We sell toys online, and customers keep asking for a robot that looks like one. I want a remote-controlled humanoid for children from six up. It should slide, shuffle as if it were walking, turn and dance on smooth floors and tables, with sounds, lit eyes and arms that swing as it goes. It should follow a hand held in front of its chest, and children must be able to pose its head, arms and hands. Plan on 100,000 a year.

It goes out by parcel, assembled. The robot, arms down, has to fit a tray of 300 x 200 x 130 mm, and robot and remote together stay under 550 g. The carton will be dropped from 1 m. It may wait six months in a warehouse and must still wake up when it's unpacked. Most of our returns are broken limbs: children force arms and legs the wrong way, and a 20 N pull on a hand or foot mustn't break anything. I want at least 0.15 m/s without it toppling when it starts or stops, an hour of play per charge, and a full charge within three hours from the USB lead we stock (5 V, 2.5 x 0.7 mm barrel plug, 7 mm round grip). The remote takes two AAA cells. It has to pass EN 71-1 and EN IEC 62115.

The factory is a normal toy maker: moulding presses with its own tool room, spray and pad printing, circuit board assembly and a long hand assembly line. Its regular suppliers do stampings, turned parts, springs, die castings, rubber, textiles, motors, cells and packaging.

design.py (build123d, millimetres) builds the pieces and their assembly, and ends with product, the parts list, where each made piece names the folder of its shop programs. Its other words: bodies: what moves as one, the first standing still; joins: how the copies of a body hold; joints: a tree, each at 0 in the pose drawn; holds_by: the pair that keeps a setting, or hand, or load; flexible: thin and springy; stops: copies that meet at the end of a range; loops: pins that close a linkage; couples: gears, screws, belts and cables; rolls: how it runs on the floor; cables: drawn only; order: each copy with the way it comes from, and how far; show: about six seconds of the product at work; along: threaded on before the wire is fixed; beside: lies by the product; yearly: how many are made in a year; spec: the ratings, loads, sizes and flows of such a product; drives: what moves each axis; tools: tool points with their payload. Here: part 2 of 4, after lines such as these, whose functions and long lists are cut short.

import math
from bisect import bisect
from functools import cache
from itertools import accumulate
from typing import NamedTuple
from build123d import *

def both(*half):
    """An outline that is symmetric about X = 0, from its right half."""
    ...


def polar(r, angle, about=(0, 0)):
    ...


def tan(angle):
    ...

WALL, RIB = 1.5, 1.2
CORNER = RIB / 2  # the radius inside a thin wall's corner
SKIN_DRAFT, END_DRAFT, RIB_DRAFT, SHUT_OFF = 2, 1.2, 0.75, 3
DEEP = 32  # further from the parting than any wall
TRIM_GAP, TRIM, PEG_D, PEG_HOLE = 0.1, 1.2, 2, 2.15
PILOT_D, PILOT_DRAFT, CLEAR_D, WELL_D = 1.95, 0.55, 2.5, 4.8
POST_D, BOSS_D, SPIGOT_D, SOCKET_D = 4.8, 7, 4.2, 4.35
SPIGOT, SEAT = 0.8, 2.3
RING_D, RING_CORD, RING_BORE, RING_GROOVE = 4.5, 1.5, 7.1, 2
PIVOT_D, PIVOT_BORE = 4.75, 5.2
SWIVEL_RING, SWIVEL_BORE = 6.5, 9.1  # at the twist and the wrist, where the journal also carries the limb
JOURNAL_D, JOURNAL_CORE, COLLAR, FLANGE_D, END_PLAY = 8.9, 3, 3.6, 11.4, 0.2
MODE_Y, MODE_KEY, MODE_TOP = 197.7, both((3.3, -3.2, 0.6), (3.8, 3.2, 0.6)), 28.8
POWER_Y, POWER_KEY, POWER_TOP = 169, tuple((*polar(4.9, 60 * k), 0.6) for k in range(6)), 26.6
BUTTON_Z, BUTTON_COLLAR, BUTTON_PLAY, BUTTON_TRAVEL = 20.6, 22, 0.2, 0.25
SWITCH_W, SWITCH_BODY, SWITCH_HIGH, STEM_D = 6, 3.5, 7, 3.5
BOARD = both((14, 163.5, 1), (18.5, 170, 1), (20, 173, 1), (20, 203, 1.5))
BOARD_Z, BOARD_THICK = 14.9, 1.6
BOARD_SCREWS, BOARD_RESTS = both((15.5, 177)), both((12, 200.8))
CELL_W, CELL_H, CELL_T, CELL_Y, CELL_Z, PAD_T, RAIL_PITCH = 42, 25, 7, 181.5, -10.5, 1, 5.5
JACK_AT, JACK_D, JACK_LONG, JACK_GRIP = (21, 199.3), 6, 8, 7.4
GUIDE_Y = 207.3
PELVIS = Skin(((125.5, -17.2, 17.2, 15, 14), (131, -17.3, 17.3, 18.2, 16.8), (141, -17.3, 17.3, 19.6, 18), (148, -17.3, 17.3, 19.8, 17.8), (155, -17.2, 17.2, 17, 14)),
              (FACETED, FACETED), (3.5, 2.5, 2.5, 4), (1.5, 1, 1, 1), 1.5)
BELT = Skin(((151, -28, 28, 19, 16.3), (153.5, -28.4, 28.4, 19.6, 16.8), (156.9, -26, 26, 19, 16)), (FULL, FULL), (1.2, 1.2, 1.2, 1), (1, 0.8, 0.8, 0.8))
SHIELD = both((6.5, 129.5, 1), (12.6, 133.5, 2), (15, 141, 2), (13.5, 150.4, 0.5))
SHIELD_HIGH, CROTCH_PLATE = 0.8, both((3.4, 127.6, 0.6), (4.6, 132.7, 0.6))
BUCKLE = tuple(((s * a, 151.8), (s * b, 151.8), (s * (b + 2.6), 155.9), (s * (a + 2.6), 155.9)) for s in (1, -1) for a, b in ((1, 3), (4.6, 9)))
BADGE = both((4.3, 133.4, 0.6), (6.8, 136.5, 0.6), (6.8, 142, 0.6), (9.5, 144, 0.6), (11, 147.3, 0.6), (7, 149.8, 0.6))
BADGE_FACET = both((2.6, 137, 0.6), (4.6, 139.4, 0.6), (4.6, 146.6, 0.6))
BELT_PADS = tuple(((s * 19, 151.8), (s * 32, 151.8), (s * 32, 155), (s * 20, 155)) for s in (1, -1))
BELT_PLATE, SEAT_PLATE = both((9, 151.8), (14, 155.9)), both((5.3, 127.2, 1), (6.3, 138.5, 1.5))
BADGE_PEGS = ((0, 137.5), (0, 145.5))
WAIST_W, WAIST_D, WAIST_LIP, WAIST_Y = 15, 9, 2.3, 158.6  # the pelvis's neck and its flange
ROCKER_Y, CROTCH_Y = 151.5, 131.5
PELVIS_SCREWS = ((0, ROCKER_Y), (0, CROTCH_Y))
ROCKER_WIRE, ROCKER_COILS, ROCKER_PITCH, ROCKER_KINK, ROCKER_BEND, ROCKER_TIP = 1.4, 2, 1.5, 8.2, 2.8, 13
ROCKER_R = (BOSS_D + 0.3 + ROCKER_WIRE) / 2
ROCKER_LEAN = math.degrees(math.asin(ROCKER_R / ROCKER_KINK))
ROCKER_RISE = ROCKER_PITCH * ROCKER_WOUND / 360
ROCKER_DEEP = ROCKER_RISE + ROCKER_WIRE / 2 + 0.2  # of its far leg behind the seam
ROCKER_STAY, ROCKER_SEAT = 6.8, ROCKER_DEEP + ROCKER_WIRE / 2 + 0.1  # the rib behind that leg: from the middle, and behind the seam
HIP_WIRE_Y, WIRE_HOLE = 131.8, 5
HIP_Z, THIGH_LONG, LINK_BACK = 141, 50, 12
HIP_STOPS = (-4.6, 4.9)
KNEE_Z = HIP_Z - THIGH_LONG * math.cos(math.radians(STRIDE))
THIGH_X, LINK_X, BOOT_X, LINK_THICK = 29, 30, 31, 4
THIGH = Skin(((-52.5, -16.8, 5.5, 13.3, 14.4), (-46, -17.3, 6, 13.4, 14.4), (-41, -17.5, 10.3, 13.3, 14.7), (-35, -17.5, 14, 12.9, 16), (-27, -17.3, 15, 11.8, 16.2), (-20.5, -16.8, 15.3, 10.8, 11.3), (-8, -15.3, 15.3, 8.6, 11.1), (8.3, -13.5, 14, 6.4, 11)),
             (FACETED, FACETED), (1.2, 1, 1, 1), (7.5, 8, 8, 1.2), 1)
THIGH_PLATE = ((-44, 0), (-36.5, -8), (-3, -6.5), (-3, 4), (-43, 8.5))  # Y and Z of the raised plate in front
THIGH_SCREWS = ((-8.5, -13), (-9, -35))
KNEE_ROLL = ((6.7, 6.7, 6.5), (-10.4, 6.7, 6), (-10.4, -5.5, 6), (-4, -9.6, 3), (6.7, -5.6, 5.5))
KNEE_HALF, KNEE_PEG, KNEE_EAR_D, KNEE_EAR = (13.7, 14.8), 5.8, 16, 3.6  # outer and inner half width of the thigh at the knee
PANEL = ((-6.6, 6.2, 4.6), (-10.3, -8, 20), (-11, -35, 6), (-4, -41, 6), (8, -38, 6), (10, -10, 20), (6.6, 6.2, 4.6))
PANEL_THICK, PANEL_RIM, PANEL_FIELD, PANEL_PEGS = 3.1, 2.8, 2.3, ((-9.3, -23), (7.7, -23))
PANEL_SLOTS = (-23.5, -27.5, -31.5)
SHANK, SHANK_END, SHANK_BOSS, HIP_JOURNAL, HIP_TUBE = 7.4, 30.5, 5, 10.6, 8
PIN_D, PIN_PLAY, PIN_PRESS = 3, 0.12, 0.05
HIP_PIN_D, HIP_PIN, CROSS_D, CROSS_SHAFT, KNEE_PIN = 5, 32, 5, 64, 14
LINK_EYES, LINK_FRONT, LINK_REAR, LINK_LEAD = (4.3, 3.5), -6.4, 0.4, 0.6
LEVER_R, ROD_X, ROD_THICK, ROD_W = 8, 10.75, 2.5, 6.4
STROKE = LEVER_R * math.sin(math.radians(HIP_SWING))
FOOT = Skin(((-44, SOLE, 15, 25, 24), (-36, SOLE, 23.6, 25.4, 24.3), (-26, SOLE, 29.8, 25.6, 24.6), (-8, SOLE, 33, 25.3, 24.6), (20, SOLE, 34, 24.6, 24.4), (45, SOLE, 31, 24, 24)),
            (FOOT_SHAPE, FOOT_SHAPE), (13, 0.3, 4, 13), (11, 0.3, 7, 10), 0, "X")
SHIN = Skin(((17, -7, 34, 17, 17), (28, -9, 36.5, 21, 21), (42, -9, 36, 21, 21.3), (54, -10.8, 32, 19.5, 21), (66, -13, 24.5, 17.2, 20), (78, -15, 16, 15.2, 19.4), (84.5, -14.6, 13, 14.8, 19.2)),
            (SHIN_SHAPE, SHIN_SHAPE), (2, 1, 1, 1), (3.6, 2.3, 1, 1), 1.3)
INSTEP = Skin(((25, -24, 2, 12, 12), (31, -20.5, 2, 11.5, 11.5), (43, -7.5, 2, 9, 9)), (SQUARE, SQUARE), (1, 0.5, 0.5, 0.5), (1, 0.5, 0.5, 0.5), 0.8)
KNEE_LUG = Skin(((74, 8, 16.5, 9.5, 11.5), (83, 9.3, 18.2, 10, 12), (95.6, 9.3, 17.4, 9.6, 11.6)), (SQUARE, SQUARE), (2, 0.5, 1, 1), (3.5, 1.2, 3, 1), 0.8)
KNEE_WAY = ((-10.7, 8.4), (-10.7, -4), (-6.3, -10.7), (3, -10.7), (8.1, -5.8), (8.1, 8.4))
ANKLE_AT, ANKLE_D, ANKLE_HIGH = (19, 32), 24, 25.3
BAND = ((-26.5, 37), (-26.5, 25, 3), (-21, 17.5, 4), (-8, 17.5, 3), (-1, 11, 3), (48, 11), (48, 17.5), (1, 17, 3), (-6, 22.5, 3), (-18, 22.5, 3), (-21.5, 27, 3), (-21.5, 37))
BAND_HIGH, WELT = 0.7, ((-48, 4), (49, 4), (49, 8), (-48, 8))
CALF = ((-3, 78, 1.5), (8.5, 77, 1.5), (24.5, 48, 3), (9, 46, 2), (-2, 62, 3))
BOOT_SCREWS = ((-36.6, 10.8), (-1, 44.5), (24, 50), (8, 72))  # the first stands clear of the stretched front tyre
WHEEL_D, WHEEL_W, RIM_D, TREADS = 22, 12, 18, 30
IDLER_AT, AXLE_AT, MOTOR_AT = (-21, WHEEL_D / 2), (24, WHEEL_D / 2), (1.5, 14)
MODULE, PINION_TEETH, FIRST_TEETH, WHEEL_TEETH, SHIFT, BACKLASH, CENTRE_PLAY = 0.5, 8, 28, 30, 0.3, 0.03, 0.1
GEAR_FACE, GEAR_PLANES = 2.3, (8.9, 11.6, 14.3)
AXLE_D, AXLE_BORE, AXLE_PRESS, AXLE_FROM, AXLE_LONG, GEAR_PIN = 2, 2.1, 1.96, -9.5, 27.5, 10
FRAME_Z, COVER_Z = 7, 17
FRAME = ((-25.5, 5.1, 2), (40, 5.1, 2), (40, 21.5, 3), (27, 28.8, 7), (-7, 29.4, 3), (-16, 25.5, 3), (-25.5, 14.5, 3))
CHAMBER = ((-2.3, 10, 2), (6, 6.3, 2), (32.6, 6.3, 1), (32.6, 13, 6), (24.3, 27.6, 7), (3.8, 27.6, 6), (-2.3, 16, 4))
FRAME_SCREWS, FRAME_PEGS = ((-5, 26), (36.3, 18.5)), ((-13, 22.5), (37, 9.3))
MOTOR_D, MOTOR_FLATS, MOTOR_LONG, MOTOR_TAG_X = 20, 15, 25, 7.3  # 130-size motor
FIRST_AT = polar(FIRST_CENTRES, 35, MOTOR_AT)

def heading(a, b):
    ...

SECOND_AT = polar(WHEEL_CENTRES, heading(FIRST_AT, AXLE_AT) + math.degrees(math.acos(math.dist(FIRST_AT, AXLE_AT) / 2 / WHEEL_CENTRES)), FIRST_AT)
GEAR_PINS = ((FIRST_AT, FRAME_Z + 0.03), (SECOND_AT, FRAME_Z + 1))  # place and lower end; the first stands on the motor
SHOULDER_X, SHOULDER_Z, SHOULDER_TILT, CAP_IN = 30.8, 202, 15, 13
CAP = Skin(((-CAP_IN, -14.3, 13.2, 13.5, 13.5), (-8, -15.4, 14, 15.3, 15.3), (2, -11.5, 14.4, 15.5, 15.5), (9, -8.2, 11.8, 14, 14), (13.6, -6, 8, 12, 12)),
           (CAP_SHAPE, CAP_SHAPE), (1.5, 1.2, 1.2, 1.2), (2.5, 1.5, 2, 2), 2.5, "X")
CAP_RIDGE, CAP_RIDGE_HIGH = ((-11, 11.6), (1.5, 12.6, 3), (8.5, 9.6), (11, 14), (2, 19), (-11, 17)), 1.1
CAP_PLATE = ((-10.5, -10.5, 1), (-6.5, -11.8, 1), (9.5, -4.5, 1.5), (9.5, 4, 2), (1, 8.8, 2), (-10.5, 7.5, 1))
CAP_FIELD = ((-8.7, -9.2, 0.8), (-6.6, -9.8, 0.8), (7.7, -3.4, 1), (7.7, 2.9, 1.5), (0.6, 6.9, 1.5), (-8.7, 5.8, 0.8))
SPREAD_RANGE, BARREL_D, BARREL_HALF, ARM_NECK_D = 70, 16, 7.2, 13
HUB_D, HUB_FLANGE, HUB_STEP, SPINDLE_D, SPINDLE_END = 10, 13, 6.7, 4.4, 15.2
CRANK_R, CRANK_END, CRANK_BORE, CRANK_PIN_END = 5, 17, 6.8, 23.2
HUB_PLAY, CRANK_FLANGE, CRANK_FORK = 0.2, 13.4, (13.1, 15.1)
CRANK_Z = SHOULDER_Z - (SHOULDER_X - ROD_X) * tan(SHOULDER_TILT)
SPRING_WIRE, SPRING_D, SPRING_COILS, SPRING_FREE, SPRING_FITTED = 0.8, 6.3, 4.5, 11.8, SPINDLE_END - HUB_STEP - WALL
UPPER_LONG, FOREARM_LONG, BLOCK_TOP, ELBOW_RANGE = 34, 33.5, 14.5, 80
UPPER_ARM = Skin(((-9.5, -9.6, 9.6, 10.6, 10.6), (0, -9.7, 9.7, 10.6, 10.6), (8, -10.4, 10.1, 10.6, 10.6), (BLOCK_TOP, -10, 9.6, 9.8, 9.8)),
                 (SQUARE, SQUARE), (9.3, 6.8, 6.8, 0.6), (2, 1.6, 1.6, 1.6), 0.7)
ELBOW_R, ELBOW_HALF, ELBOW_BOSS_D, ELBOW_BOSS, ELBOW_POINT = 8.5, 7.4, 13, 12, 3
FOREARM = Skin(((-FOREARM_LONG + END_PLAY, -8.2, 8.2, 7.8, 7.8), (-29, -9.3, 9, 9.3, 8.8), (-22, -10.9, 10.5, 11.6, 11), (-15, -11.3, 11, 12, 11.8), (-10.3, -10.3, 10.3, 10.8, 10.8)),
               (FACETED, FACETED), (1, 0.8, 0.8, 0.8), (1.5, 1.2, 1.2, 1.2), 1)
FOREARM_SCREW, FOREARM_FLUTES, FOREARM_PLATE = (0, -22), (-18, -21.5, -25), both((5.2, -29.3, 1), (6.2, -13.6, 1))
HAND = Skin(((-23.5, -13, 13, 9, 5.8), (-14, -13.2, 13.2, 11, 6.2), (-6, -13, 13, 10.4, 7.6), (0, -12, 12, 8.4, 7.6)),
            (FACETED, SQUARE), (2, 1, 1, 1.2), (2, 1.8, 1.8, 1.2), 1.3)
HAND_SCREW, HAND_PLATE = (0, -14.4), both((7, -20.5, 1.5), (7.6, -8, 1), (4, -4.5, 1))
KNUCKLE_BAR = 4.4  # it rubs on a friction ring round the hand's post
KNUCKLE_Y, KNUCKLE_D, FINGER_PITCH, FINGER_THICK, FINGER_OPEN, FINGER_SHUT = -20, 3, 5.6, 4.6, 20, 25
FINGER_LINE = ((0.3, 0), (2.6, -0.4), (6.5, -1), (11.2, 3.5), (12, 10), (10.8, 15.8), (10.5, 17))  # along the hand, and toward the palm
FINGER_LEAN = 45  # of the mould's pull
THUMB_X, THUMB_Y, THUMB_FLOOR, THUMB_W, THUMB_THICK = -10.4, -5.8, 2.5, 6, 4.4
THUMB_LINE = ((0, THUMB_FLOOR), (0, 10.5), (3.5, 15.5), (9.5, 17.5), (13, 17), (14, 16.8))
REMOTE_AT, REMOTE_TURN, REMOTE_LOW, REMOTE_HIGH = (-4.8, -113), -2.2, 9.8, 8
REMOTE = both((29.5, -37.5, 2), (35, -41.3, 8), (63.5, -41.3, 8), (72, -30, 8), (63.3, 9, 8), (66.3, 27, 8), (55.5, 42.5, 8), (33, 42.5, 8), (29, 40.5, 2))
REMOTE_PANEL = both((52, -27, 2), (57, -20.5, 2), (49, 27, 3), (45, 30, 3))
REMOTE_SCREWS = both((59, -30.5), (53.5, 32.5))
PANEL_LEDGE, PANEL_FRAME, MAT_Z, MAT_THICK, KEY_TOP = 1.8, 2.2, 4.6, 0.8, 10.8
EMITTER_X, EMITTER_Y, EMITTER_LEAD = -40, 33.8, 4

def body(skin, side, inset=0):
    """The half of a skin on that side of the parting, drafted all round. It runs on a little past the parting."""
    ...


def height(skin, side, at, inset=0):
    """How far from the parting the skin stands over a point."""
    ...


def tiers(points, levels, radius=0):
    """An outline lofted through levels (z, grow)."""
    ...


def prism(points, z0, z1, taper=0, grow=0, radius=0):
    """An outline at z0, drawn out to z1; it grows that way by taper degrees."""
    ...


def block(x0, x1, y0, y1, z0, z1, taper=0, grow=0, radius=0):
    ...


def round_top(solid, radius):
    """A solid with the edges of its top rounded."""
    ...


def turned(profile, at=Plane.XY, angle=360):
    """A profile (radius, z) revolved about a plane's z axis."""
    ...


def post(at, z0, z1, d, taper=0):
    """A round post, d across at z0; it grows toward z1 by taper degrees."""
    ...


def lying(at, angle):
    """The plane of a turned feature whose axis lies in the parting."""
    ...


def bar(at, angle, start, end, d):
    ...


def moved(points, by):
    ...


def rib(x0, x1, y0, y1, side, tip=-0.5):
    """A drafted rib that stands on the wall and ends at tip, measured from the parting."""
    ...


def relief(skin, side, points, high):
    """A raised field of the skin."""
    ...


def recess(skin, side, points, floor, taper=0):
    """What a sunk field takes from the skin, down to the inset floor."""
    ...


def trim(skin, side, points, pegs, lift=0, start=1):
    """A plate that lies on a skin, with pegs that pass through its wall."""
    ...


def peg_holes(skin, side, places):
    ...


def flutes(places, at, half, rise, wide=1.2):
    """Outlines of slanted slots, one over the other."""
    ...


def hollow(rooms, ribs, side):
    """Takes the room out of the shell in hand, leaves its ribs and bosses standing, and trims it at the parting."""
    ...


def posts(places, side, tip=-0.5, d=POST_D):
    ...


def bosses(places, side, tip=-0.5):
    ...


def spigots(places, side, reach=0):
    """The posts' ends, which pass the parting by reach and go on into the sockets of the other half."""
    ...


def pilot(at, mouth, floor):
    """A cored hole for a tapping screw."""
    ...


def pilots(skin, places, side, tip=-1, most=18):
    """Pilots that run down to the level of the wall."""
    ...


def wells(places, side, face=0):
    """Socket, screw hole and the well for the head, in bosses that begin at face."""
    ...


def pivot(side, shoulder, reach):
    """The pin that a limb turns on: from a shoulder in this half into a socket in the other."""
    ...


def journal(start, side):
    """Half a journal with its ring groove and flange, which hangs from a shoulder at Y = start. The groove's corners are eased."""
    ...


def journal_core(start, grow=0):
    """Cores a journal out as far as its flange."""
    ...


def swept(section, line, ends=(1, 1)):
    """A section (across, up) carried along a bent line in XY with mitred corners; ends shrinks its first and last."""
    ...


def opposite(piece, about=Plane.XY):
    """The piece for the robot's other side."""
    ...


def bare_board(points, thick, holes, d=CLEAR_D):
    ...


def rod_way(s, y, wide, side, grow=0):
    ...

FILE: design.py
def button(key, top):
    """A cap on the stem of its switch; its flange keeps it in the chest."""
    stem = BOARD_Z + BOARD_THICK + SWITCH_HIGH - BUTTON_Z
    with BuildPart() as part:
        add(prism(key, 0, 0.95, grow=0.7))
        add(tiers(key, ((0.5, 0.04), (top - BUTTON_Z - 0.5, -0.06), (top - BUTTON_Z, -0.5))))
        add(turned(((0, 0), (STEM_D / 2 + 0.2, 0), (STEM_D / 2 + 0.05, 0.3), (STEM_D / 2 + 0.05, stem), (1.3, stem), (1.25, top - BUTTON_Z - WALL), (0, top - BUTTON_Z - WALL))), mode=Mode.SUBTRACT)
    return part.part


def make_mode_button():
    return button(MODE_KEY, MODE_TOP)


def make_power_button():
    return button(POWER_KEY, POWER_TOP)


def make_switch():
    with BuildPart() as part:
        Box(SWITCH_W, SWITCH_W, SWITCH_BODY, align=(Align.CENTER, Align.CENTER, Align.MIN))
        add([post((0, 0), 2 - BUTTON_TRAVEL, 3, 4.6), post((0, 0), 2.5, 4, STEM_D + 0.1)], mode=Mode.SUBTRACT)
    return part.part


def make_switch_stem():
    with BuildPart() as part:
        add([post((0, 0), 2, 3, 4.5), post((0, 0), 2.5, SWITCH_HIGH, STEM_D)])
    return part.part


def make_main_board():
    return bare_board(BOARD, BOARD_THICK, BOARD_SCREWS)


def make_cell():
    with BuildPart() as part:
        Box(CELL_W, CELL_H, CELL_T, align=(Align.CENTER, Align.CENTER, Align.MAX))
        fillet(part.edges().filter_by(Axis.X), 1.5)
    return part.part


def make_cell_pad():
    with BuildPart() as part:
        Box(CELL_W - 6, CELL_H - 5, PAD_T, align=(Align.CENTER, Align.CENTER, Align.MAX))
    return part.part


def make_charging_socket():
    """For a 2.5 x 0.7 barrel plug."""
    with BuildPart() as part:
        add(turned(((0, 1), (0.35, 1), (0.35, 7), (1.35, 7), (1.35, 0), (JACK_D / 2, 0), (JACK_D / 2, JACK_LONG), (0, JACK_LONG))))
        add([block(x - 0.15, x + 0.15, -0.7, 0.7, JACK_LONG - 0.5, JACK_LONG + 1.5) for x in (-1.5, 1.5)])
    return part.part


# ---------------------------------------------------------------- Pelvis and the coupling of legs and arms


def pelvis_bodies(side, inset=0):
    top = WAIST_Y + 0.5 if not inset else WAIST_Y + WALL - inset
    waist = prism(((-WAIST_W + inset, 153.5), (WAIST_W - inset, 153.5), (WAIST_W - inset, top), (-WAIST_W + inset, top)), -side * (1 + inset), side * (WAIST_D - inset), -RIB_DRAFT)
    return [body(PELVIS, side, inset), body(BELT, side, inset), waist]


def pelvis_openings(side, grow=0):
    """Hip bearings, ways for the wires and the lower guides of the push rods."""
    hips = [bar((0, y), angle, 14, 19.5, d + 2 * grow) for angle in (0, 180) for y, d in ((HIP_Z, HIP_JOURNAL + 0.2), (HIP_WIRE_Y, WIRE_HOLE))]
    guides = [rod_way(s, WAIST_Y + 1, 4, side, grow) for s in (1, -1)]
    wires = [block(-6.4, 6.4, WAIST_Y - 1.4, WAIST_Y + 3, 6.8 + grow, -1, SHUT_OFF, grow)] if side > 0 else []
    return hips + guides + wires


def pelvis_body(side):
    add(pelvis_bodies(side), clean=False)
    add([relief(BELT, side, points, 0.7) for points in BELT_PADS], clean=False)
    add(block(-WAIST_W - WAIST_LIP, WAIST_W + WAIST_LIP, WAIST_Y, WAIST_Y + WALL, -side * 0.1, side * (WAIST_D + WAIST_LIP), -END_DRAFT), clean=False)


def make_pelvis_front():
    with BuildPart() as part:
        pelvis_body(1)
        add(relief(PELVIS, 1, SHIELD, SHIELD_HIGH), clean=False)
        add([relief(PELVIS, 1, CROTCH_PLATE, 1.4), *(relief(BELT, 1, points, 0.7) for points in BUCKLE)], clean=False)
        # A fin on the upper post keeps the rocker on its boss
        hollow(pelvis_bodies(1, WALL), [*posts(PELVIS_SCREWS, 1), rib(-RIB / 2, RIB / 2, ROCKER_Y, ROCKER_Y + ROCKER_R + 0.6, 1)], 1)
        add(spigots(PELVIS_SCREWS, 1), clean=False)
        add([*pelvis_openings(1), *pilots(PELVIS, PELVIS_SCREWS, 1), *peg_holes(PELVIS, 1, BADGE_PEGS)], mode=Mode.SUBTRACT, clean=False)
    return part.part


def cross_shaft_hole(s, reach=20):
    return bar((0, HIP_Z), 90 - 90 * s, 10, reach, CROSS_D - PIN_PRESS).moved(Pos(0, 0, -LINK_BACK))


def make_pelvis_back():
    with BuildPart() as part:
        pelvis_body(-1)
        add([relief(BELT, -1, BELT_PLATE, 0.7), relief(PELVIS, -1, SEAT_PLATE, 0.8)], clean=False)
        # The upper boss is the rocker's pivot. A rib behind it is the coil's shoulder, and an upright stay keeps the far leg in its rod's slot
        shoulder = rib(-ROCKER_R - 1, ROCKER_STAY, ROCKER_Y - RIB / 2, ROCKER_Y + RIB / 2, -1, ROCKER_SEAT)
        stay = rib(ROCKER_STAY - RIB / 2, ROCKER_STAY + RIB / 2, ROCKER_Y - RIB, WAIST_Y, -1, ROCKER_SEAT)
        hollow(pelvis_bodies(-1, WALL), [*bosses(PELVIS_SCREWS, -1), shoulder, stay, rib(-2.6, 2.6, ROCKER_Y + 2, WAIST_Y, -1, WAIST_D - 2)], -1)
        add([*pelvis_openings(-1), *wells(PELVIS_SCREWS, -1), cross_shaft_hole(1), cross_shaft_hole(-1)], mode=Mode.SUBTRACT, clean=False)
    return part.part


def make_pelvis_badge():
    with BuildPart() as part:
        add(trim(PELVIS, 1, BADGE, BADGE_PEGS, SHIELD_HIGH))
        add(relief(PELVIS, 1, BADGE_FACET, SHIELD_HIGH + TRIM_GAP + TRIM + 0.4) - body(PELVIS, 1, -SHIELD_HIGH - TRIM / 2), clean=False)
    return part.part


def make_hip_lever():
    """The hip shaft: a square shank for the thigh, and a lever whose pin lifts the push rod."""
    arm, tube, shaft = ROD_X + ROD_THICK / 2 + 0.3, HIP_TUBE / 2, HIP_JOURNAL / 2
    with BuildPart() as part:
        add(turned(((0, 0.15), (tube - 0.15, 0.15), (tube, arm + 0.5), (shaft + 1.1, arm + 0.5), (shaft + 1.1, 15.4), (shaft, 15.4), (shaft, 17.8), (0, 17.8))))
        with BuildSketch(Plane.XY.offset(arm)):
            with Locations((-LEVER_R / 2, 0)):
                SlotCenterToCenter(LEVER_R, 6.4)
        extrude(amount=2.6)
        add(turned(((0, arm - 3.2), (PIN_D / 2 - 0.3, arm - 3.2), (PIN_D / 2, arm - 2.9), (PIN_D / 2, arm + 1), (0, arm + 1)), Plane((-LEVER_R, 0, 0))))
        add(tiers(both((SHANK / 2, -SHANK / 2), (SHANK / 2, SHANK / 2)), ((17, 0.05), (SHANK_END - 0.4, -0.1), (SHANK_END, -0.4)), 0.6))
        add([post((0, 0), HIP_PIN / 2 + 0.2, 0, HIP_PIN_D + 0.1, PILOT_DRAFT), pilot((0, 0), SHANK_END, HIP_PIN / 2)], mode=Mode.SUBTRACT)
    return part.part


def make_push_rod():
    """Slides upright. Its waist runs in the pelvis's top, and the shoulders of the waist end its stroke.
    The slots for the rocker and the crank are open to the back, so that each is laid in by itself."""
    half, low, high = ROD_W / 2, WAIST_Y - STROKE - 0.1, WAIST_Y + WALL + STROKE + 0.03
    slot, jaw = (PIN_D / math.cos(math.radians(SHOULDER_TILT)) + ROD_THICK * tan(SHOULDER_TILT) + PIN_PLAY) / 2, CRANK_R + 2
    crank_slot = ((jaw, CRANK_Z - slot, 1), (CRANK_R - 2, CRANK_Z - slot, 0.5), (CRANK_R - 2, CRANK_Z + slot, 0.5), (jaw, CRANK_Z + slot, 1))
    gap, rear = (ROCKER_WIRE + PIN_PLAY) / 2, ROCKER_DEEP + 1.6
    rocker_slot = moved(((0, -gap), (rear - 0.8, -gap), (rear + 1, -gap - 1), (rear + 1, gap + 1), (rear - 0.8, gap), (0, gap)), (0, ROCKER_Y))
    with BuildPart() as part:
        add(prism(((-12, HIP_Z - 3.6, 1.5), (-4.4, HIP_Z - 3.6, 1), (-4.4, HIP_Z + 4.3, 1), (-2.6, HIP_Z + 6.1, 1), (rear, HIP_Z + 6.1, 1.5), (rear, low), (2, low), (2, high), (half, high),
                   (half, CRANK_Z - 9, 2), (jaw, CRANK_Z - 4.8, 1), *crank_slot, (jaw, CRANK_Z + 4.6, 1), (half, CRANK_Z + 6, 1), (half, GUIDE_Y + 3, 1), (-half, GUIDE_Y + 3, 1),
                   (-half, high), (-2, high), (-2, low), (-4.5, low), (-5.5, ROCKER_Y, 3), (-12, HIP_Z + 3.6, 1.5)), -ROD_THICK / 2, ROD_THICK / 2))
        with BuildSketch():
            with Locations((-LEVER_R + 0.1, HIP_Z)):
                SlotOverall(4.2, PIN_D + PIN_PLAY)
        extrude(amount=ROD_THICK, both=True, mode=Mode.SUBTRACT)
        # This slot flares to both faces, so that the wire can tilt in it
        add(tiers(rocker_slot, ((-ROD_THICK, 0.5), (0, 0), (ROD_THICK, 0.5))), mode=Mode.SUBTRACT)
    return part.part


def make_rocker():
    """Sinks one push rod as the other rises. It is wound of spring wire, 11 N a mm at each leg: if both of the robot's legs are
    forced the same way, it gives until the thighs lie on the cross shaft, and no rod carries more than 18 N."""
    def leg(s, z):
        return Vector(s * ROCKER_TIP, 0, z), Vector(s * ROCKER_KINK, 0, z), Vector(*polar(ROCKER_R, 90 - s * ROCKER_LEAN), z)

    with BuildPart() as part:
        with BuildLine() as path:
            FilletPolyline(*leg(1, 0), radius=ROCKER_BEND)
            add(Edge.make_helix(ROCKER_PITCH, ROCKER_RISE, ROCKER_R).rotate(Axis.Z, 90 - ROCKER_LEAN))
            FilletPolyline(*reversed(leg(-1, ROCKER_RISE)), radius=ROCKER_BEND)
        with BuildSketch(Plane.YZ.offset(ROCKER_TIP)):
            Circle(ROCKER_WIRE / 2)
        sweep(path=path.wire())
    return part.part


# ---------------------------------------------------------------- Shoulders


def make_shoulder_hub():
    """Its square is keyed in the cap; its step is one face of the clutch, which slips at about 40 mN m under the spring's 26 N."""
    square, r = both((HUB_D / 2 + 0.05, -HUB_D / 2 - 0.05), (HUB_D / 2 + 0.05, HUB_D / 2 + 0.05)), HUB_D / 2
    with BuildPart() as part:
        add(prism(square, -3.15, -1.75, grow=(HUB_FLANGE - HUB_D) / 2, radius=0.4))
        add(prism(square, -2, 0.1, radius=0.4))
        add(turned(((0, 0), (r + 0.02, 0), (r - 0.06, HUB_STEP), (4, HUB_STEP), (3.8, HUB_STEP - 0.2), (SPINDLE_D / 2 + 0.04, HUB_STEP - 0.2), (SPINDLE_D / 2 - 0.05, SPINDLE_END), (0, SPINDLE_END))))
        add([post((0, 0), HUB_STEP - 1.7, -4, HUB_D - 3.1, 1), pilot((0, 0), SPINDLE_END, HUB_STEP - 2)], mode=Mode.SUBTRACT)
    return part.part


def make_shoulder_crank():
    """A cup for the clutch spring. It runs in the keeper's fork, which its flange lies behind; its pin lies in the slot of the push rod."""
    bore, r, flange = CRANK_BORE / 2, HUB_D / 2, CRANK_END - WALL
    with BuildPart() as part:
        add(turned(((0, HUB_STEP), (r - 0.08, HUB_STEP), (r + 0.01, flange), (CRANK_FLANGE / 2, flange), (CRANK_FLANGE / 2, CRANK_END), (0, CRANK_END))))
        add(turned(((0, CRANK_END - 1), (PIN_D / 2 + 0.03, CRANK_END - 1), (PIN_D / 2 - 0.04, CRANK_PIN_END - 0.3), (PIN_D / 2 - 0.3, CRANK_PIN_END), (0, CRANK_PIN_END)), Plane((CRANK_R, 0, 0))))
        add(turned(((0, 0), (SPINDLE_D / 2 + 0.12, 0), (SPINDLE_D / 2 + 0.12, HUB_STEP + WALL), (bore - 0.08, HUB_STEP + WALL), (bore + 0.02, CRANK_END), (0, CRANK_END))), mode=Mode.SUBTRACT)
    return part.part


def make_clutch_spring():
    with BuildPart() as part:
        with BuildSketch():
            Circle(SPRING_D / 2)
            Circle(SPRING_D / 2 - SPRING_WIRE, mode=Mode.SUBTRACT)
        extrude(amount=SPRING_FITTED)
    return part.part


def cap_openings(side, grow=0):
    """The slot whose ends stop the arm's spread, and the square for the hub."""
    half, up = ARM_NECK_D / 2 + 0.08, SPREAD_RANGE - 90
    slot = ((-half, -22), (22, -22), polar(22, up, polar(half, up + 90)), polar(half, up + 90), (-half, 0))
    key = HUB_D / 2 + 0.15
    return [prism(slot, -side, side * (BARREL_HALF + 0.2 + grow), -SHUT_OFF, grow + 0.04), block(-CAP_IN - 2, -CAP_IN + 2.1, -key, key, side * (key + grow), -side, SHUT_OFF, grow - 0.03)]


def cap_half(side):
    shoulder = BARREL_HALF + 0.15
    with BuildPart() as part:
        add(body(CAP, side))
        add(relief(CAP, side, CAP_RIDGE, CAP_RIDGE_HIGH), clean=False)
        add(relief(CAP, side, CAP_PLATE, 0.85), clean=False)
        add(relief(CAP, side, CAP_FIELD, 1.25), clean=False)
        # A rib shuts in the hub's flange
        hollow([body(CAP, side, WALL)], [rib(-CAP_IN + 3.3, -CAP_IN + 4.4, -7, 7, side), *posts([(0, 0)], side, shoulder, 6 if side > 0 else BOSS_D)], side)
        add(cap_openings(side), mode=Mode.SUBTRACT, clean=False)
        if side > 0:
            add(pivot(side, shoulder, shoulder), clean=False)
            add(pilots(CAP, [(0, 0)], side, -shoulder - 1, 20.5), mode=Mode.SUBTRACT, clean=False)
        else:
            add(wells([(0, 0)], side, shoulder), mode=Mode.SUBTRACT, clean=False)
    return part.part


def make_cap_front_left():
    return cap_half(1)


def make_cap_back_left():
    return cap_half(-1)


def make_cap_front_right():
    return opposite(cap_half(1), Plane.YZ)


def make_cap_back_right():
    return opposite(cap_half(-1), Plane.YZ)


def shoulder_link_bodies(inset=0):
    end, r = UPPER_LONG - BLOCK_TOP - END_PLAY - inset, ARM_NECK_D / 2 - inset
    return [post((0, 0), -1 - inset, BARREL_HALF - inset, BARREL_D - 2 * inset, -1), turned(((0, 4 + inset / 3), (r, 4 + inset / 3), (r, end - 0.9), (r - 0.6, end - 0.15), (2, end), (0, end)), lying((0, 0), -90))]


def make_shoulder_link():
    """Two of these, face to face, carry the arm: they spread on the cap's pin, and the upper arm twists on their journal."""
    with BuildPart() as part:
        add(shoulder_link_bodies(), clean=False)
        hollow(shoulder_link_bodies(WALL), [*posts([(0, 0)], 1, d=RING_BORE + 2.2), rib(-7, 7, -13.9, -10.1, 1)], 1)
        add([journal(BLOCK_TOP - UPPER_LONG + END_PLAY, 1), post((2.4, -12), 0.5, -1.8, PEG_D)], clean=False)
        add([post((-2.4, -12), -1, 2.2, PEG_D + 0.1), journal_core(BLOCK_TOP - UPPER_LONG + END_PLAY)], mode=Mode.SUBTRACT, clean=False)
        add([post((0, 0), -1, BARREL_HALF, PIVOT_BORE + 0.1, -0.5), post((0, 0), BARREL_HALF - RING_GROOVE, DEEP, RING_BORE)], mode=Mode.SUBTRACT, clean=False)
    return part.part


# ---------------------------------------------------------------- Arms and hands


def upper_arm_openings(side, grow=0):
    """The fork for the forearm, whose edges stop the elbow, and the bore for the shoulder link."""
    front = polar(ELBOW_R + 0.08, 180 - ELBOW_RANGE)
    fork = (polar(16, 270 - ELBOW_RANGE, front), (-16, -14), (14, -14), (14, ELBOW_POINT + 0.08), (7, ELBOW_POINT + 0.08), front)
    top = side * (ELBOW_HALF + 0.2 + grow)
    return [prism(fork, top, -side, SHUT_OFF, grow - 0.13).fuse(post((0, 0), top, -side, 2 * (ELBOW_R + 0.25 + grow), SHUT_OFF)), bar((0, BLOCK_TOP), -90, -2, COLLAR + 0.5, SWIVEL_BORE + 2 * grow)]


UPPER_ARM_PEGS = both((7.2, BLOCK_TOP - COLLAR / 2))


def collar(top, side):
    """The thick wall that a journal runs in."""
    return rib(-14, 14, top - COLLAR + 0.05, top + 2, side)


def upper_arm_half(side):
    """The screw holds the halves at the elbow; at the collar, which carries the arm, they are cemented on their pegs and faces."""
    shoulder, r = ELBOW_HALF + 0.2, ELBOW_BOSS_D / 2
    boss = ((0, 9.5), (r + 0.2, 9.5), (r, ELBOW_BOSS - 0.5), (r - 0.5, ELBOW_BOSS), (r - 1.8, ELBOW_BOSS), (r - 2.2, ELBOW_BOSS - 0.6), (0, ELBOW_BOSS - 0.6))
    with BuildPart() as part:
        add(body(UPPER_ARM, side))
        add(turned([(x, side * z) for x, z in boss]), clean=False)
        hollow([body(UPPER_ARM, side, WALL)], [collar(BLOCK_TOP, side), *bosses([(0, 0)], side, shoulder - 0.5)], side)
        add(upper_arm_openings(side), mode=Mode.SUBTRACT, clean=False)
        if side > 0:
            add([*pivot(side, shoulder, shoulder), *(post(at, 0.5, -1.8, PEG_D - 0.4) for at in UPPER_ARM_PEGS)], clean=False)
            add(pilot((0, 0), -shoulder - 1, shoulder + 1.5), mode=Mode.SUBTRACT, clean=False)
        else:
            add([*wells([(0, 0)], side, shoulder), *(post(at, 1, -2.4, PEG_D - 0.3) for at in UPPER_ARM_PEGS)], mode=Mode.SUBTRACT, clean=False)
    return part.part


def make_upper_arm_outer_left():
    return upper_arm_half(1)


def make_upper_arm_inner_left():
    return upper_arm_half(-1)


def make_upper_arm_outer_right():
    return opposite(upper_arm_half(1))


def make_upper_arm_inner_right():
    return opposite(upper_arm_half(-1))


def forearm_bodies(side, inset=0):
    """The forearm and its ridged elbow barrel, with the point that stops it straight."""
    if inset:
        barrel = both((ELBOW_R - 0.3, -14), (ELBOW_R - 0.3, ELBOW_R - 0.3, ELBOW_R - 0.6))
    else:
        ridges = [polar(ELBOW_R - 0.45 * (angle in (114, 144, 174)), angle) for angle in (30, 45, 60, 75, 90, 99, 109, 114, 119, 129, 139, 144, 149, 159, 169, 174)]
        barrel = ((-ELBOW_R, 0), (-ELBOW_R, -13), (9.4, -13), (10, ELBOW_POINT), (7.9, ELBOW_POINT), *ridges)
    return [body(FOREARM, side, inset), prism(barrel, -side * (0.5 + inset), side * (ELBOW_HALF - inset), -1, -inset)]


def forearm_half(side):
    with BuildPart() as part:
        add(forearm_bodies(side), clean=False)
        if side > 0:
            add(relief(FOREARM, side, FOREARM_PLATE, 0.7), clean=False)
            for points in flutes(FOREARM_FLUTES, 0, 4.5, 2):
                add(recess(FOREARM, side, points, -0.15), mode=Mode.SUBTRACT, clean=False)
        fixing = posts([FOREARM_SCREW], side) if side > 0 else bosses([FOREARM_SCREW], side)
        hollow(forearm_bodies(side, WALL), [*fixing, *posts([(0, 0)], side, d=RING_BORE + (0.6 if side > 0 else 2.2))], side)
        add(journal(END_PLAY - FOREARM_LONG, side), clean=False)
        add([post((0, 0), -side, side * (ELBOW_HALF + 0.1), PIVOT_BORE + 0.1, -0.5), journal_core(END_PLAY - FOREARM_LONG)], mode=Mode.SUBTRACT, clean=False)
        if side > 0:
            add(spigots([FOREARM_SCREW], side), clean=False)
            add(pilots(FOREARM, [FOREARM_SCREW], side), mode=Mode.SUBTRACT, clean=False)
        else:
            add([*wells([FOREARM_SCREW], side), post((0, 0), RING_GROOVE - ELBOW_HALF, -ELBOW_HALF - 1, RING_BORE)], mode=Mode.SUBTRACT, clean=False)
    return part.part


def make_forearm_outer_left():
    return forearm_half(1)


def make_forearm_inner_left():
    return forearm_half(-1)


def make_forearm_outer_right():
    return opposite(forearm_half(1))


def make_forearm_inner_right():
    return opposite(forearm_half(-1))


def hand_openings(grow=0):
    """The wrist's bore, the eyes that grip the knuckle pins, and the mouth whose lips stop the fingers."""
    lean, half, wide = heading(*FINGER_LINE[1:3]), FINGER_THICK / 2 + 0.05 + grow, 2 * FINGER_PITCH + 0.1 + grow
    back, palm = lean - FINGER_OPEN, lean + FINGER_SHUT
    mouth = (polar(half, back - 90), polar(7, back, polar(half, back - 90)), polar(7, palm, polar(half, palm + 90)), polar(half, palm + 90), (-2.5, half), (-2.5, -half))
    across = Plane((0, KNUCKLE_Y, 0), (0, -1, 0), (1, 0, 0))
    cheeks = Plane.XZ * prism(both((wide, -7), (wide + 7 * tan(SHUT_OFF), 0), (wide, 7)), 0, DEEP)
    return [bar((0, 0), -90, -2, COLLAR + 0.5, SWIVEL_BORE + 2 * grow), bar((0, KNUCKLE_Y), 0, -15, 15, KNUCKLE_D + 2 * grow), (across * prism(mouth, -15, 15)) & cheeks]


def make_hand_guard():
    with BuildPart() as part:
        add(body(HAND, 1))
        add(relief(HAND, 1, HAND_PLATE, 0.8), clean=False)
        add([recess(HAND, 1, ((x - 0.6, -11), (x + 0.6, -11), (x + 0.6, -7), (x - 0.6, -7)), -0.15) for x in (-3, 0, 3)], mode=Mode.SUBTRACT, clean=False)
        hollow([body(HAND, 1, WALL)], [collar(0, 1), *posts([HAND_SCREW], 1, RING_CORD / 2, 6.4)], 1)
        for opening in hand_openings():
            add(opening, mode=Mode.SUBTRACT, clean=False)
        add([post(HAND_SCREW, -RING_CORD / 2, RING_CORD, POST_D - 0.05), *spigots([HAND_SCREW], 1, RING_CORD / 2)], clean=False)
        add(pilots(HAND, [HAND_SCREW], 1, -2), mode=Mode.SUBTRACT, clean=False)
    return part.part


def thumb_seat(grow=0):
    """A dimple in its floor takes the gate scar of the thumb."""
    seat = block(-DEEP, THUMB_X + THUMB_W / 2, THUMB_Y - THUMB_THICK / 2, THUMB_Y + THUMB_THICK / 2, grow + 0.05 - THUMB_FLOOR, -DEEP, RIB_DRAFT, 0.12 + grow)
    return seat.fuse(post((THUMB_X, THUMB_Y), grow + 0.55 - THUMB_FLOOR, -THUMB_FLOOR - 1, 2.6 + 2 * grow, SHUT_OFF))


def make_palm_left():
    with BuildPart() as part:
        add(body(HAND, -1))
        pad = rib(-15, THUMB_X + THUMB_W / 2 + RIB, THUMB_Y - THUMB_THICK / 2 - RIB, -1, -1, THUMB_FLOOR - WALL)
        hollow([body(HAND, -1, WALL)], [collar(0, -1), pad, *bosses([HAND_SCREW], -1, RING_CORD / 2)], -1)
        for opening in (*hand_openings(), *wells([HAND_SCREW], -1, RING_CORD / 2), thumb_seat()):
            add(opening, mode=Mode.SUBTRACT, clean=False)
    return part.part


def make_palm_right():
    return opposite(make_palm_left())

def finger_line():
    return [polar(math.hypot(*p), heading((0, 0), p) - FINGER_LEAN) for p in FINGER_LINE]


def make_fingers():
    """Four curled fingers side by side along Z, on one knuckle bar."""
    half, edge = FINGER_THICK / 2, 1
    ridge = [p for k in range(-2, 2) for p in ((half - edge, k * FINGER_PITCH), (half, k * FINGER_PITCH + edge), (half, (k + 1) * FINGER_PITCH - edge))] + [(half - edge, 2 * FINGER_PITCH)]
    with BuildPart() as part:
        add(swept([*ridge, *((-a, z) for a, z in reversed(ridge))], finger_line(), (0.8, 0.55)))
        Cylinder(KNUCKLE_BAR / 2, 4 * FINGER_PITCH - 0.2)
        Cylinder(KNUCKLE_D / 2 - 0.1, 4 * FINGER_PITCH + 3.2)
    return part.part


def make_thumb():
    a, z = THUMB_THICK / 2, THUMB_W / 2
    with BuildPart() as part:
        add(swept(both((a - 1.1, -z), (a - 0.05, 1.1 - z), (a, 0), (a - 0.05, z - 1.1), (a - 1.1, z)), THUMB_LINE, (1, 0.6)))
    return part.part


# ---------------------------------------------------------------- Legs


def thigh_bodies(side, inset=0):
    """The thigh, the roll of the knee, and on the outer half the raised field that the panel frames."""
    roll = prism(moved(KNEE_ROLL, (0, -THIGH_LONG)), -side * (0.5 + inset), side * (KNEE_HALF[side < 0] - inset), -RIB_DRAFT, -inset)
    field = [body(THIGH, 1, inset - PANEL_FIELD) & prism(PANEL, 2, 20, -1, 0.05 - PANEL_RIM - inset)] if side > 0 else []
    return [body(THIGH, side, inset), roll, *field]


def thigh_openings(side, grow=0):
    """Slots for the link behind the hip and the knee, and the wires' way out below."""
    top = side * (LINK_THICK / 2 + side * (LINK_X - THIGH_X) + 0.3 + grow)
    slots = [block(*span, top, -side, SHUT_OFF, grow) for span in ((7, 20, -11, 10), (3.6, 20, -THIGH_LONG - 9, -33))]
    return [*slots, block(-5, 0.5, -THIGH_LONG - 12, -THIGH_LONG - 5, -side, side * (3 + grow), -RIB_DRAFT, grow)]


def thigh_body(side):
    add(thigh_bodies(side), clean=False)
    add(body(THIGH, side, -1.1) & (Plane.YZ * prism(THIGH_PLATE, -DEEP, -12)), clean=False)


def knee_bore(side):
    return post((0, -THIGH_LONG), side * 8, side * DEEP, KNEE_PEG + 0.25)


def shank_boss(side):
    return rib(-SHANK_BOSS, SHANK_BOSS, -SHANK_BOSS, SHANK_BOSS, side)


def shank_socket(z0, z1, taper, grow=0):
    return block(-SHANK / 2, SHANK / 2, -SHANK / 2, SHANK / 2, z0, z1, taper, grow, 0.5)


def make_thigh_outer_left():
    end = SHANK_END - THIGH_X
    with BuildPart() as part:
        thigh_body(1)
        hollow(thigh_bodies(1, WALL), [*posts(THIGH_SCREWS, 1), shank_boss(1)], 1)
        add(spigots(THIGH_SCREWS, 1), clean=False)
        add([*thigh_openings(1), *pilots(THIGH, THIGH_SCREWS, 1), knee_bore(1), *peg_holes(THIGH, 1, PANEL_PEGS), shank_socket(end, -1, 1)], mode=Mode.SUBTRACT, clean=False)
        add([post((0, 0), 0, DEEP, CLEAR_D), post((0, 0), end + WALL, DEEP, WELL_D, RIB_DRAFT), *(prism(points, 6, DEEP) for points in flutes(PANEL_SLOTS, -0.6, 3.6, 1.9, 1.5))], mode=Mode.SUBTRACT, clean=False)
    return part.part


def cross_shaft_notch(grow=0):
    """Its edges meet the steel cross shaft at each end of the stride, so that a forced leg doesn't load the lever."""
    return block(LINK_BACK - CROSS_D / 2 - 0.6, 20, *HIP_STOPS, 1, -DEEP, SHUT_OFF, grow)


def make_thigh_inner_left():
    with BuildPart() as part:
        thigh_body(-1)
        hollow(thigh_bodies(-1, WALL), [*bosses(THIGH_SCREWS, -1), shank_boss(-1)], -1)
        add([*thigh_openings(-1), *wells(THIGH_SCREWS, -1), knee_bore(-1), shank_socket(1, -DEEP, 0.6), post((0, HIP_WIRE_Y - HIP_Z), -6, -DEEP, WIRE_HOLE)], mode=Mode.SUBTRACT, clean=False)
        add(cross_shaft_notch(), mode=Mode.SUBTRACT, clean=False)
    return part.part


def make_thigh_outer_right():
    return opposite(make_thigh_outer_left())


def make_thigh_inner_right():
    return opposite(make_thigh_inner_left())


def make_thigh_panel_left():
    with BuildPart() as part:
        pegs = [post(at, height(THIGH, 1, at) - 3, DEEP, PEG_D) for at in PANEL_PEGS]
        add(body(THIGH, 1, -PANEL_THICK) & prism(PANEL, 2, 20, -4, 0.6))
        add(body(THIGH, 1, -TRIM_GAP).cut(*pegs), mode=Mode.SUBTRACT, clean=False)
        add(prism(PANEL, 2, 20, 1, -PANEL_RIM + 0.1), mode=Mode.SUBTRACT, clean=False)
    return part.part


def make_thigh_panel_right():
    return opposite(make_thigh_panel_left())


def make_leg_link():
    """The second bar of the parallelogram that keeps the sole flat; its web lies forward to pass inside the thigh. The upper eye has a lead-in for the cross shaft."""
    (top, foot), knee, half, bore = LINK_EYES, -THIGH_LONG, LINK_THICK / 2, (CROSS_D + PIN_PLAY) / 2
    corners = ((LINK_FRONT, -10, 6), (-top + 0.6, top, top - 0.2), (top, top, top - 0.2), (top, -3, 3), (LINK_REAR, -8, 4), (LINK_REAR, knee + 8, 4),
               (foot, knee + 2.6, 3), (foot, knee - foot, foot - 0.2), (-foot + 0.6, knee - foot, foot - 0.2), (LINK_FRONT, knee + 9, 6))
    eye = ((bore, half - LINK_LEAD), (bore + LINK_LEAD, half), (0, half))
    with BuildPart() as part:
        add(prism(corners, -half, half, -1))
        add(turned((*eye, *((r, -z) for r, z in reversed(eye)))), mode=Mode.SUBTRACT)
        with Locations((0, knee, half)):
            Hole((PIN_D + PIN_PLAY) / 2)
    return part.part


def boot_bodies(side, inset=0):
    """Foot, shin, instep, the lug behind the knee, the ankle boss and the belly under the output gear."""
    r, top = ANKLE_D / 2 - inset, ANKLE_HIGH - inset
    ankle = turned([(x, side * z) for x, z in ((0, 12), (r + 0.4, 12), (r, top - 1.4), (r - 1.2, top), (0, top))], Plane((*ANKLE_AT, 0)))
    belly = post(AXLE_AT, -side * (1 + inset), side * (COVER_Z + 3.6 - inset), 2 * (10.1 - inset), -RIB_DRAFT)
    return [*(body(skin, side, inset) for skin in (FOOT, SHIN, INSTEP, KNEE_LUG)), ankle, belly]


def knee_face(side):
    """How far from the boot's parting the thigh's side lies, with its play."""
    return KNEE_HALF[side < 0] + side * (THIGH_X - BOOT_X) + 0.2


def boot_openings(side, grow=0):
    """Openings for the wheels, the thigh and the link."""
    wheels = [block(x - 10, x + 10, -2, 7.2, side * (WHEEL_W / 2 + 0.7 + grow), -side, SHUT_OFF, grow) for x, _ in (IDLER_AT, AXLE_AT)]
    thigh = prism(moved(KNEE_WAY, (0, KNEE_Z)), side * (knee_face(side) + grow), -side, SHUT_OFF, grow)
    link = block(5, 20, KNEE_Z - 4.4, KNEE_Z + 8, side * (LINK_THICK / 2 + side * (LINK_X - BOOT_X) + 0.2 + grow), -side, SHUT_OFF, grow)
    return [*wheels, thigh, link]


def ring_groove(at, side, z, d):
    return turned([(r, side * (z + dz)) for r, dz in ((d / 2 - 0.8, 0.3), (d / 2 - 0.3, -0.45), (d / 2 + 0.3, -0.45), (d / 2 + 0.8, 0.3))], Plane((*at, 0)))


def boot_half(side):
    knee, pin, face, r = (0, KNEE_Z), (LINK_BACK, KNEE_Z), knee_face(side), KNEE_EAR_D / 2
    with BuildPart() as part:
        for solid in boot_bodies(side):
            add(solid, clean=False)
        for skin, points, high in ((FOOT, BAND, BAND_HIGH), (FOOT, WELT, 0.5), (SHIN, CALF, 0.7)):
            add(relief(skin, side, points, high), clean=False)
        add(turned([(x, side * (face + z)) for x, z in ((0, -0.5), (r, -0.5), (r - 0.1, KNEE_EAR - 0.7), (r - 0.8, KNEE_EAR), (0, KNEE_EAR))], Plane((*knee, 0))), clean=False)
        add(block(-5.5, 5.5, KNEE_Z - 10, KNEE_Z - 3, side * (face - 0.4), side * (face + KNEE_EAR - 1), -2), clean=False)
        fixing = posts(BOOT_SCREWS, side) if side > 0 else bosses(BOOT_SCREWS, side)
        hollow(boot_bodies(side, WALL), [*fixing, *posts(FRAME_PEGS, side, FRAME_Z + WALL + 0.1, 4), rib(6, 20, KNEE_Z - 2.8, KNEE_Z + 8, side)], side)
        for opening in boot_openings(side):
            add(opening, mode=Mode.SUBTRACT, clean=False)
        add(post(knee, side * (face - 0.6), side * face, KNEE_EAR_D + 0.6).cut(block(-9, 9, 0, KNEE_Z - 5, -DEEP, DEEP)), mode=Mode.SUBTRACT, clean=False)
        # Pegs for the knee and for the gearbox
        pegs = [post(at, side * (FRAME_Z + 0.2), side * (FRAME_Z + 2), PIN_D - 0.1) for at in FRAME_PEGS]
        add([post(knee, side * (face - 2.8), side * (face + 0.5), KNEE_PEG), *pegs, *(spigots(BOOT_SCREWS, side) if side > 0 else ())], clean=False)
        marks = [ring_groove(knee, side, face + KNEE_EAR, 10), *(ring_groove(ANKLE_AT, side, ANKLE_HIGH, d) for d in (8, 17))]
        add([*marks, post(knee, side * (face - 1), side * DEEP, 3.2, 1), post(pin, -side, side * (KNEE_PIN / 2 + side * (LINK_X - BOOT_X) + 0.2), PIN_D - PIN_PRESS if side > 0 else PIN_D + 0.1)], mode=Mode.SUBTRACT, clean=False)
        add([*pilots(FOOT, BOOT_SCREWS[:1], side), *pilots(SHIN, BOOT_SCREWS[1:], side)] if side > 0 else wells(BOOT_SCREWS, side), mode=Mode.SUBTRACT, clean=False)
    return part.part


def make_boot_outer_left():
    return boot_half(1)


def make_boot_inner_left():
    return boot_half(-1)


def make_boot_outer_right():
    return opposite(boot_half(1))


def make_boot_inner_right():
    return opposite(boot_half(-1))


# ---------------------------------------------------------------- Foot drive


def teeth(count):
    """The face of an involute gear with a tooth on +X. Pinions are shifted out, and wheels in by as much."""
    shift, pressure = SHIFT if count == PINION_TEETH else -SHIFT, math.radians(20)
    pitch = MODULE * count / 2
    base, root, tip = pitch * math.cos(pressure), pitch + MODULE * (shift - (1 if shift > 0 else 1.15)), pitch + MODULE * (shift + (0.85 if shift > 0 else 1))
    low = max(base, root + 0.05)

    def half(r):
        angle = math.acos(min(base / r, 1))
        return math.degrees((MODULE * (math.pi / 2 + 2 * shift * math.tan(pressure)) - BACKLASH) / (2 * pitch) + math.tan(pressure) - pressure - math.tan(angle) + angle)

    edges = []
    for k in range(count):
        at = 360 * k / count
        flanks = [[polar(r, at + way * half(r)) for r in (root, low, (low + tip) / 2, tip)] for way in (-1, 1)]
        for flank in flanks:
            edges += [Edge.make_line(*flank[:2]), Edge.make_three_point_arc(*flank[1:])]
        edges += [Edge.make_line(flanks[0][-1], flanks[1][-1]), Edge.make_line(flanks[1][0], polar(root, at + 360 / count - half(root)))]
    return Face(Wire(edges))


def make_motor_pinion():
    with BuildPart() as part:
        extrude(teeth(PINION_TEETH), 4, dir=(0, 0, 1))
        Hole(AXLE_PRESS / 2)
    return part.part


def compound_gear(count):
    with BuildPart() as part:
        extrude(teeth(count), GEAR_FACE, dir=(0, 0, 1))
        extrude(teeth(PINION_TEETH), GEAR_PLANES[1] - GEAR_PLANES[0] + GEAR_FACE + 0.2, dir=(0, 0, 1))
        Hole(AXLE_BORE / 2)
    return part.part


def make_first_gear():
    return compound_gear(FIRST_TEETH)


def make_second_gear():
    return compound_gear(WHEEL_TEETH)


def make_output_gear():
    with BuildPart() as part:
        extrude(teeth(WHEEL_TEETH), GEAR_FACE, dir=(0, 0, 1))
        add(post((0, 0), 1, AXLE_FROM + AXLE_LONG - GEAR_PLANES[2], 4.6))
        Hole(AXLE_PRESS / 2)
    return part.part


def make_wheel():
    """Its web runs into hub and rim with a radius of half their wall."""
    r, half, hub, web, wall = RIM_D / 2, WHEEL_W / 2, FRAME_Z - 0.2, 0.8, 1.4
    side = ((AXLE_PRESS / 2, hub - 0.3), (AXLE_PRESS / 2 + 0.3, hub), (2.3, hub), (2.4, web), (r - wall, web), (r - wall + 0.1, half), (r - 0.3, half), (r - 0.05, half - 0.3))
    with BuildPart() as part:
        with BuildSketch(Plane.XZ) as section:
            Polygon(*side, (r + 0.02, 0), *((x, -z) for x, z in reversed(side)), align=None)
            fillet(section.vertices().filter_by(lambda v: math.isclose(abs(v.Y), web)), wall / 2)
        revolve(axis=Axis.Z)
    return part.part


def make_tyre():
    with BuildPart() as part:
        with BuildSketch():
            Circle(WHEEL_D / 2)
            Circle(RIM_D / 2 - 0.25, mode=Mode.SUBTRACT)
            with PolarLocations(WHEEL_D / 2 + 0.2, TREADS, 180 / TREADS):
                Circle(0.5, mode=Mode.SUBTRACT)
        extrude(amount=WHEEL_W / 2 - 0.25, both=True)
    return part.part


def wire_shaft(d, long):
    with BuildPart() as part:
        Cylinder(d / 2, long, align=(Align.CENTER, Align.CENTER, Align.MIN))
        chamfer(part.edges().filter_by(GeomType.CIRCLE), d / 10)
    return part.part


def make_axle():
    """Knurled where wheel and gear are pressed on."""
    return wire_shaft(AXLE_D, AXLE_LONG)


def make_cross_shaft():
    """Carries both leg links. It is knurled where it ends up in the left wall of the pelvis."""
    return wire_shaft(CROSS_D, CROSS_SHAFT)


def frame_plate(z):
    """A side plate of the gearbox, with the axles' bearings and the holes for the boot's pegs."""
    add(prism(FRAME, z, z + WALL))
    add([*(post(at, z, z + WALL, AXLE_BORE + 0.05) for at in (IDLER_AT, AXLE_AT)), *(post(at, z, z + WALL, PIN_D + 0.05) for at in FRAME_PEGS)], mode=Mode.SUBTRACT)


def motor_room(z0, z1, grow, taper):
    flats = block(-DEEP, DEEP, MOTOR_AT[1] - MOTOR_FLATS / 2, MOTOR_AT[1] + MOTOR_FLATS / 2, z0, z1, taper, grow)
    return post(MOTOR_AT, z0, z1, MOTOR_D + 2 * grow, taper) & flats


def make_motor_cradle():
    back = FRAME_Z - MOTOR_LONG - 0.25
    with BuildPart() as part:
        frame_plate(-FRAME_Z - WALL)
        add(motor_room(back - WALL, -FRAME_Z - 0.5, 1.15, RIB_DRAFT))
        add(motor_room(back, -FRAME_Z, 0.12, RIB_DRAFT), mode=Mode.SUBTRACT)
        add(block(MOTOR_AT[0] - 8.4, MOTOR_AT[0] + 8.4, MOTOR_AT[1] - 5.2, MOTOR_AT[1] + 5.2, back - 2, back + 1, radius=2.5), mode=Mode.SUBTRACT)
        add([post(at, FRAME_Z, -FRAME_Z - 0.5, POST_D, RIB_DRAFT) for at in FRAME_SCREWS])
        add([spigot.moved(Pos(0, 0, FRAME_Z)) for spigot in spigots(FRAME_SCREWS, -1, WALL)])
        add([pilot(at, FRAME_Z + WALL + 1, -FRAME_Z) for at in FRAME_SCREWS], mode=Mode.SUBTRACT)
    return part.part


def make_gear_plate():
    with BuildPart() as part:
        frame_plate(FRAME_Z)
        add([post(at, FRAME_Z + 1, plane - 0.12, 3.9) for at, plane in zip((FIRST_AT, SECOND_AT), GEAR_PLANES)])
        with Locations((*MOTOR_AT, DEEP)):
            Hole(3.1, DEEP)
        with Locations(*((*at, DEEP) for at in FRAME_SCREWS)):
            Hole(SOCKET_D / 2, DEEP)
        add([post(at, foot - 0.05, DEEP, AXLE_D + 0.06) for at, foot in GEAR_PINS], mode=Mode.SUBTRACT)
    return part.part


def output_gear_room(grow=0):
    return round_top(post(AXLE_AT, COVER_Z + grow / 2, FRAME_Z, MODULE * (WHEEL_TEETH + 3.2) + 2 * grow, SHUT_OFF), CORNER + grow)


def make_gear_cover():
    base = FRAME_Z + WALL
    with BuildPart() as part:
        add(prism(CHAMBER, base, COVER_Z + WALL, -RIB_DRAFT, RIB))
        fillet(part.faces().sort_by(Axis.Z)[-1].edges(), CORNER + RIB)
        with BuildSketch(Plane.XY.offset(base)):
            for at, toward in zip(FRAME_SCREWS, (FIRST_AT, SECOND_AT)):
                with Locations(Location((*polar(3.5, heading(at, toward), at), 0), (0, 0, heading(at, toward)))):
                    SlotCenterToCenter(7, 6.4)
        extrude(amount=SEAT)
        add(round_top(prism(CHAMBER, base, COVER_Z, -RIB_DRAFT, 0.1), CORNER), mode=Mode.SUBTRACT)
        add(output_gear_room(), mode=Mode.SUBTRACT)
        add([post(FIRST_AT, GEAR_PLANES[1] + GEAR_FACE + 0.4, COVER_Z + 0.5, 4.4), post(SECOND_AT, COVER_Z + 1, COVER_Z + 2.1, 4.4)])
        add([*(post(at, GEAR_PLANES[1], foot + GEAR_PIN + 0.1, AXLE_D + 0.06) for at, foot in GEAR_PINS), post(AXLE_AT, base, DEEP, 5)], mode=Mode.SUBTRACT)
        add([solid for at in FRAME_SCREWS for solid in (post(at, base, base + SPIGOT + 0.1, SOCKET_D), post(at, base, base + SEAT, CLEAR_D))], mode=Mode.SUBTRACT)
    return part.part


def make_motor():
    with BuildPart() as part:
        with BuildSketch():
            Circle(MOTOR_D / 2)
            Rectangle(MOTOR_D, MOTOR_FLATS, mode=Mode.INTERSECT)
        extrude(amount=-MOTOR_LONG)
        add([post((0, 0), -1, 1.6, 6), post((0, 0), -MOTOR_LONG - 2, -1, 10)])
        add([block(s * MOTOR_TAG_X - 0.15, s * MOTOR_TAG_X + 0.15, -1, 2.5, -MOTOR_LONG - 3.4, -MOTOR_LONG + 1) for s in (1, -1)])
        add([post((0, 0), -MOTOR_LONG, 2, AXLE_D + 0.06), post((0, 0), -MOTOR_LONG + 2, -2, 4.2)], mode=Mode.SUBTRACT)
    return part.part


def make_motor_shaft():
    with BuildPart() as part:
        add([post((0, 0), -MOTOR_LONG + 0.2, 9.5, AXLE_D), post((0, 0), -MOTOR_LONG + 2.1, -2.1, 4)])
    return part.part


def make_motor_capacitor():
    """100 nF, lying across the motor's tags."""
    with BuildPart() as part:
        Box(2 * MOTOR_TAG_X - 0.3, 0.5, 0.5)
        with Locations((0, 1.2, 0)):
            Cylinder(2, 1.4)
    return part.part


# ---------------------------------------------------------------- Remote


def remote_body(side, inset=0):
    high, edge = (REMOTE_HIGH, 3.6) if side > 0 else (REMOTE_LOW, 7)
    slab = prism(REMOTE, -side * (1 + inset), side * (high - inset), -SKIN_DRAFT, -inset)
    return slab.fillet(edge - inset / 2, slab.faces().sort_by(Axis.Z)[-1 if side > 0 else 0].edges())


def emitter_hole(grow=0):
    return bar((EMITTER_X, EMITTER_Y), 90, 1.1, 11, 5.1 + 2 * grow)


def make_remote_top():
    ledge = REMOTE_HIGH - RIB
    with BuildPart() as part:
        add(remote_body(1))
        add(tiers(REMOTE_PANEL, ((REMOTE_HIGH - 0.3, PANEL_FRAME + 1.2), (REMOTE_HIGH + 0.6, PANEL_FRAME))))
        hollow([remote_body(1, WALL)], [*posts(REMOTE_SCREWS, 1), prism(REMOTE_PANEL, ledge - RIB, REMOTE_HIGH, grow=RIB)], 1)
        add(spigots(REMOTE_SCREWS, 1))
        add([prism(REMOTE_PANEL, ledge, DEEP, grow=0.1), prism(REMOTE_PANEL, 0, DEEP, grow=-PANEL_LEDGE)], mode=Mode.SUBTRACT)
        add([emitter_hole(), *(pilot(at, -1, REMOTE_HIGH - WALL) for at in REMOTE_SCREWS)], mode=Mode.SUBTRACT)
    return part.part
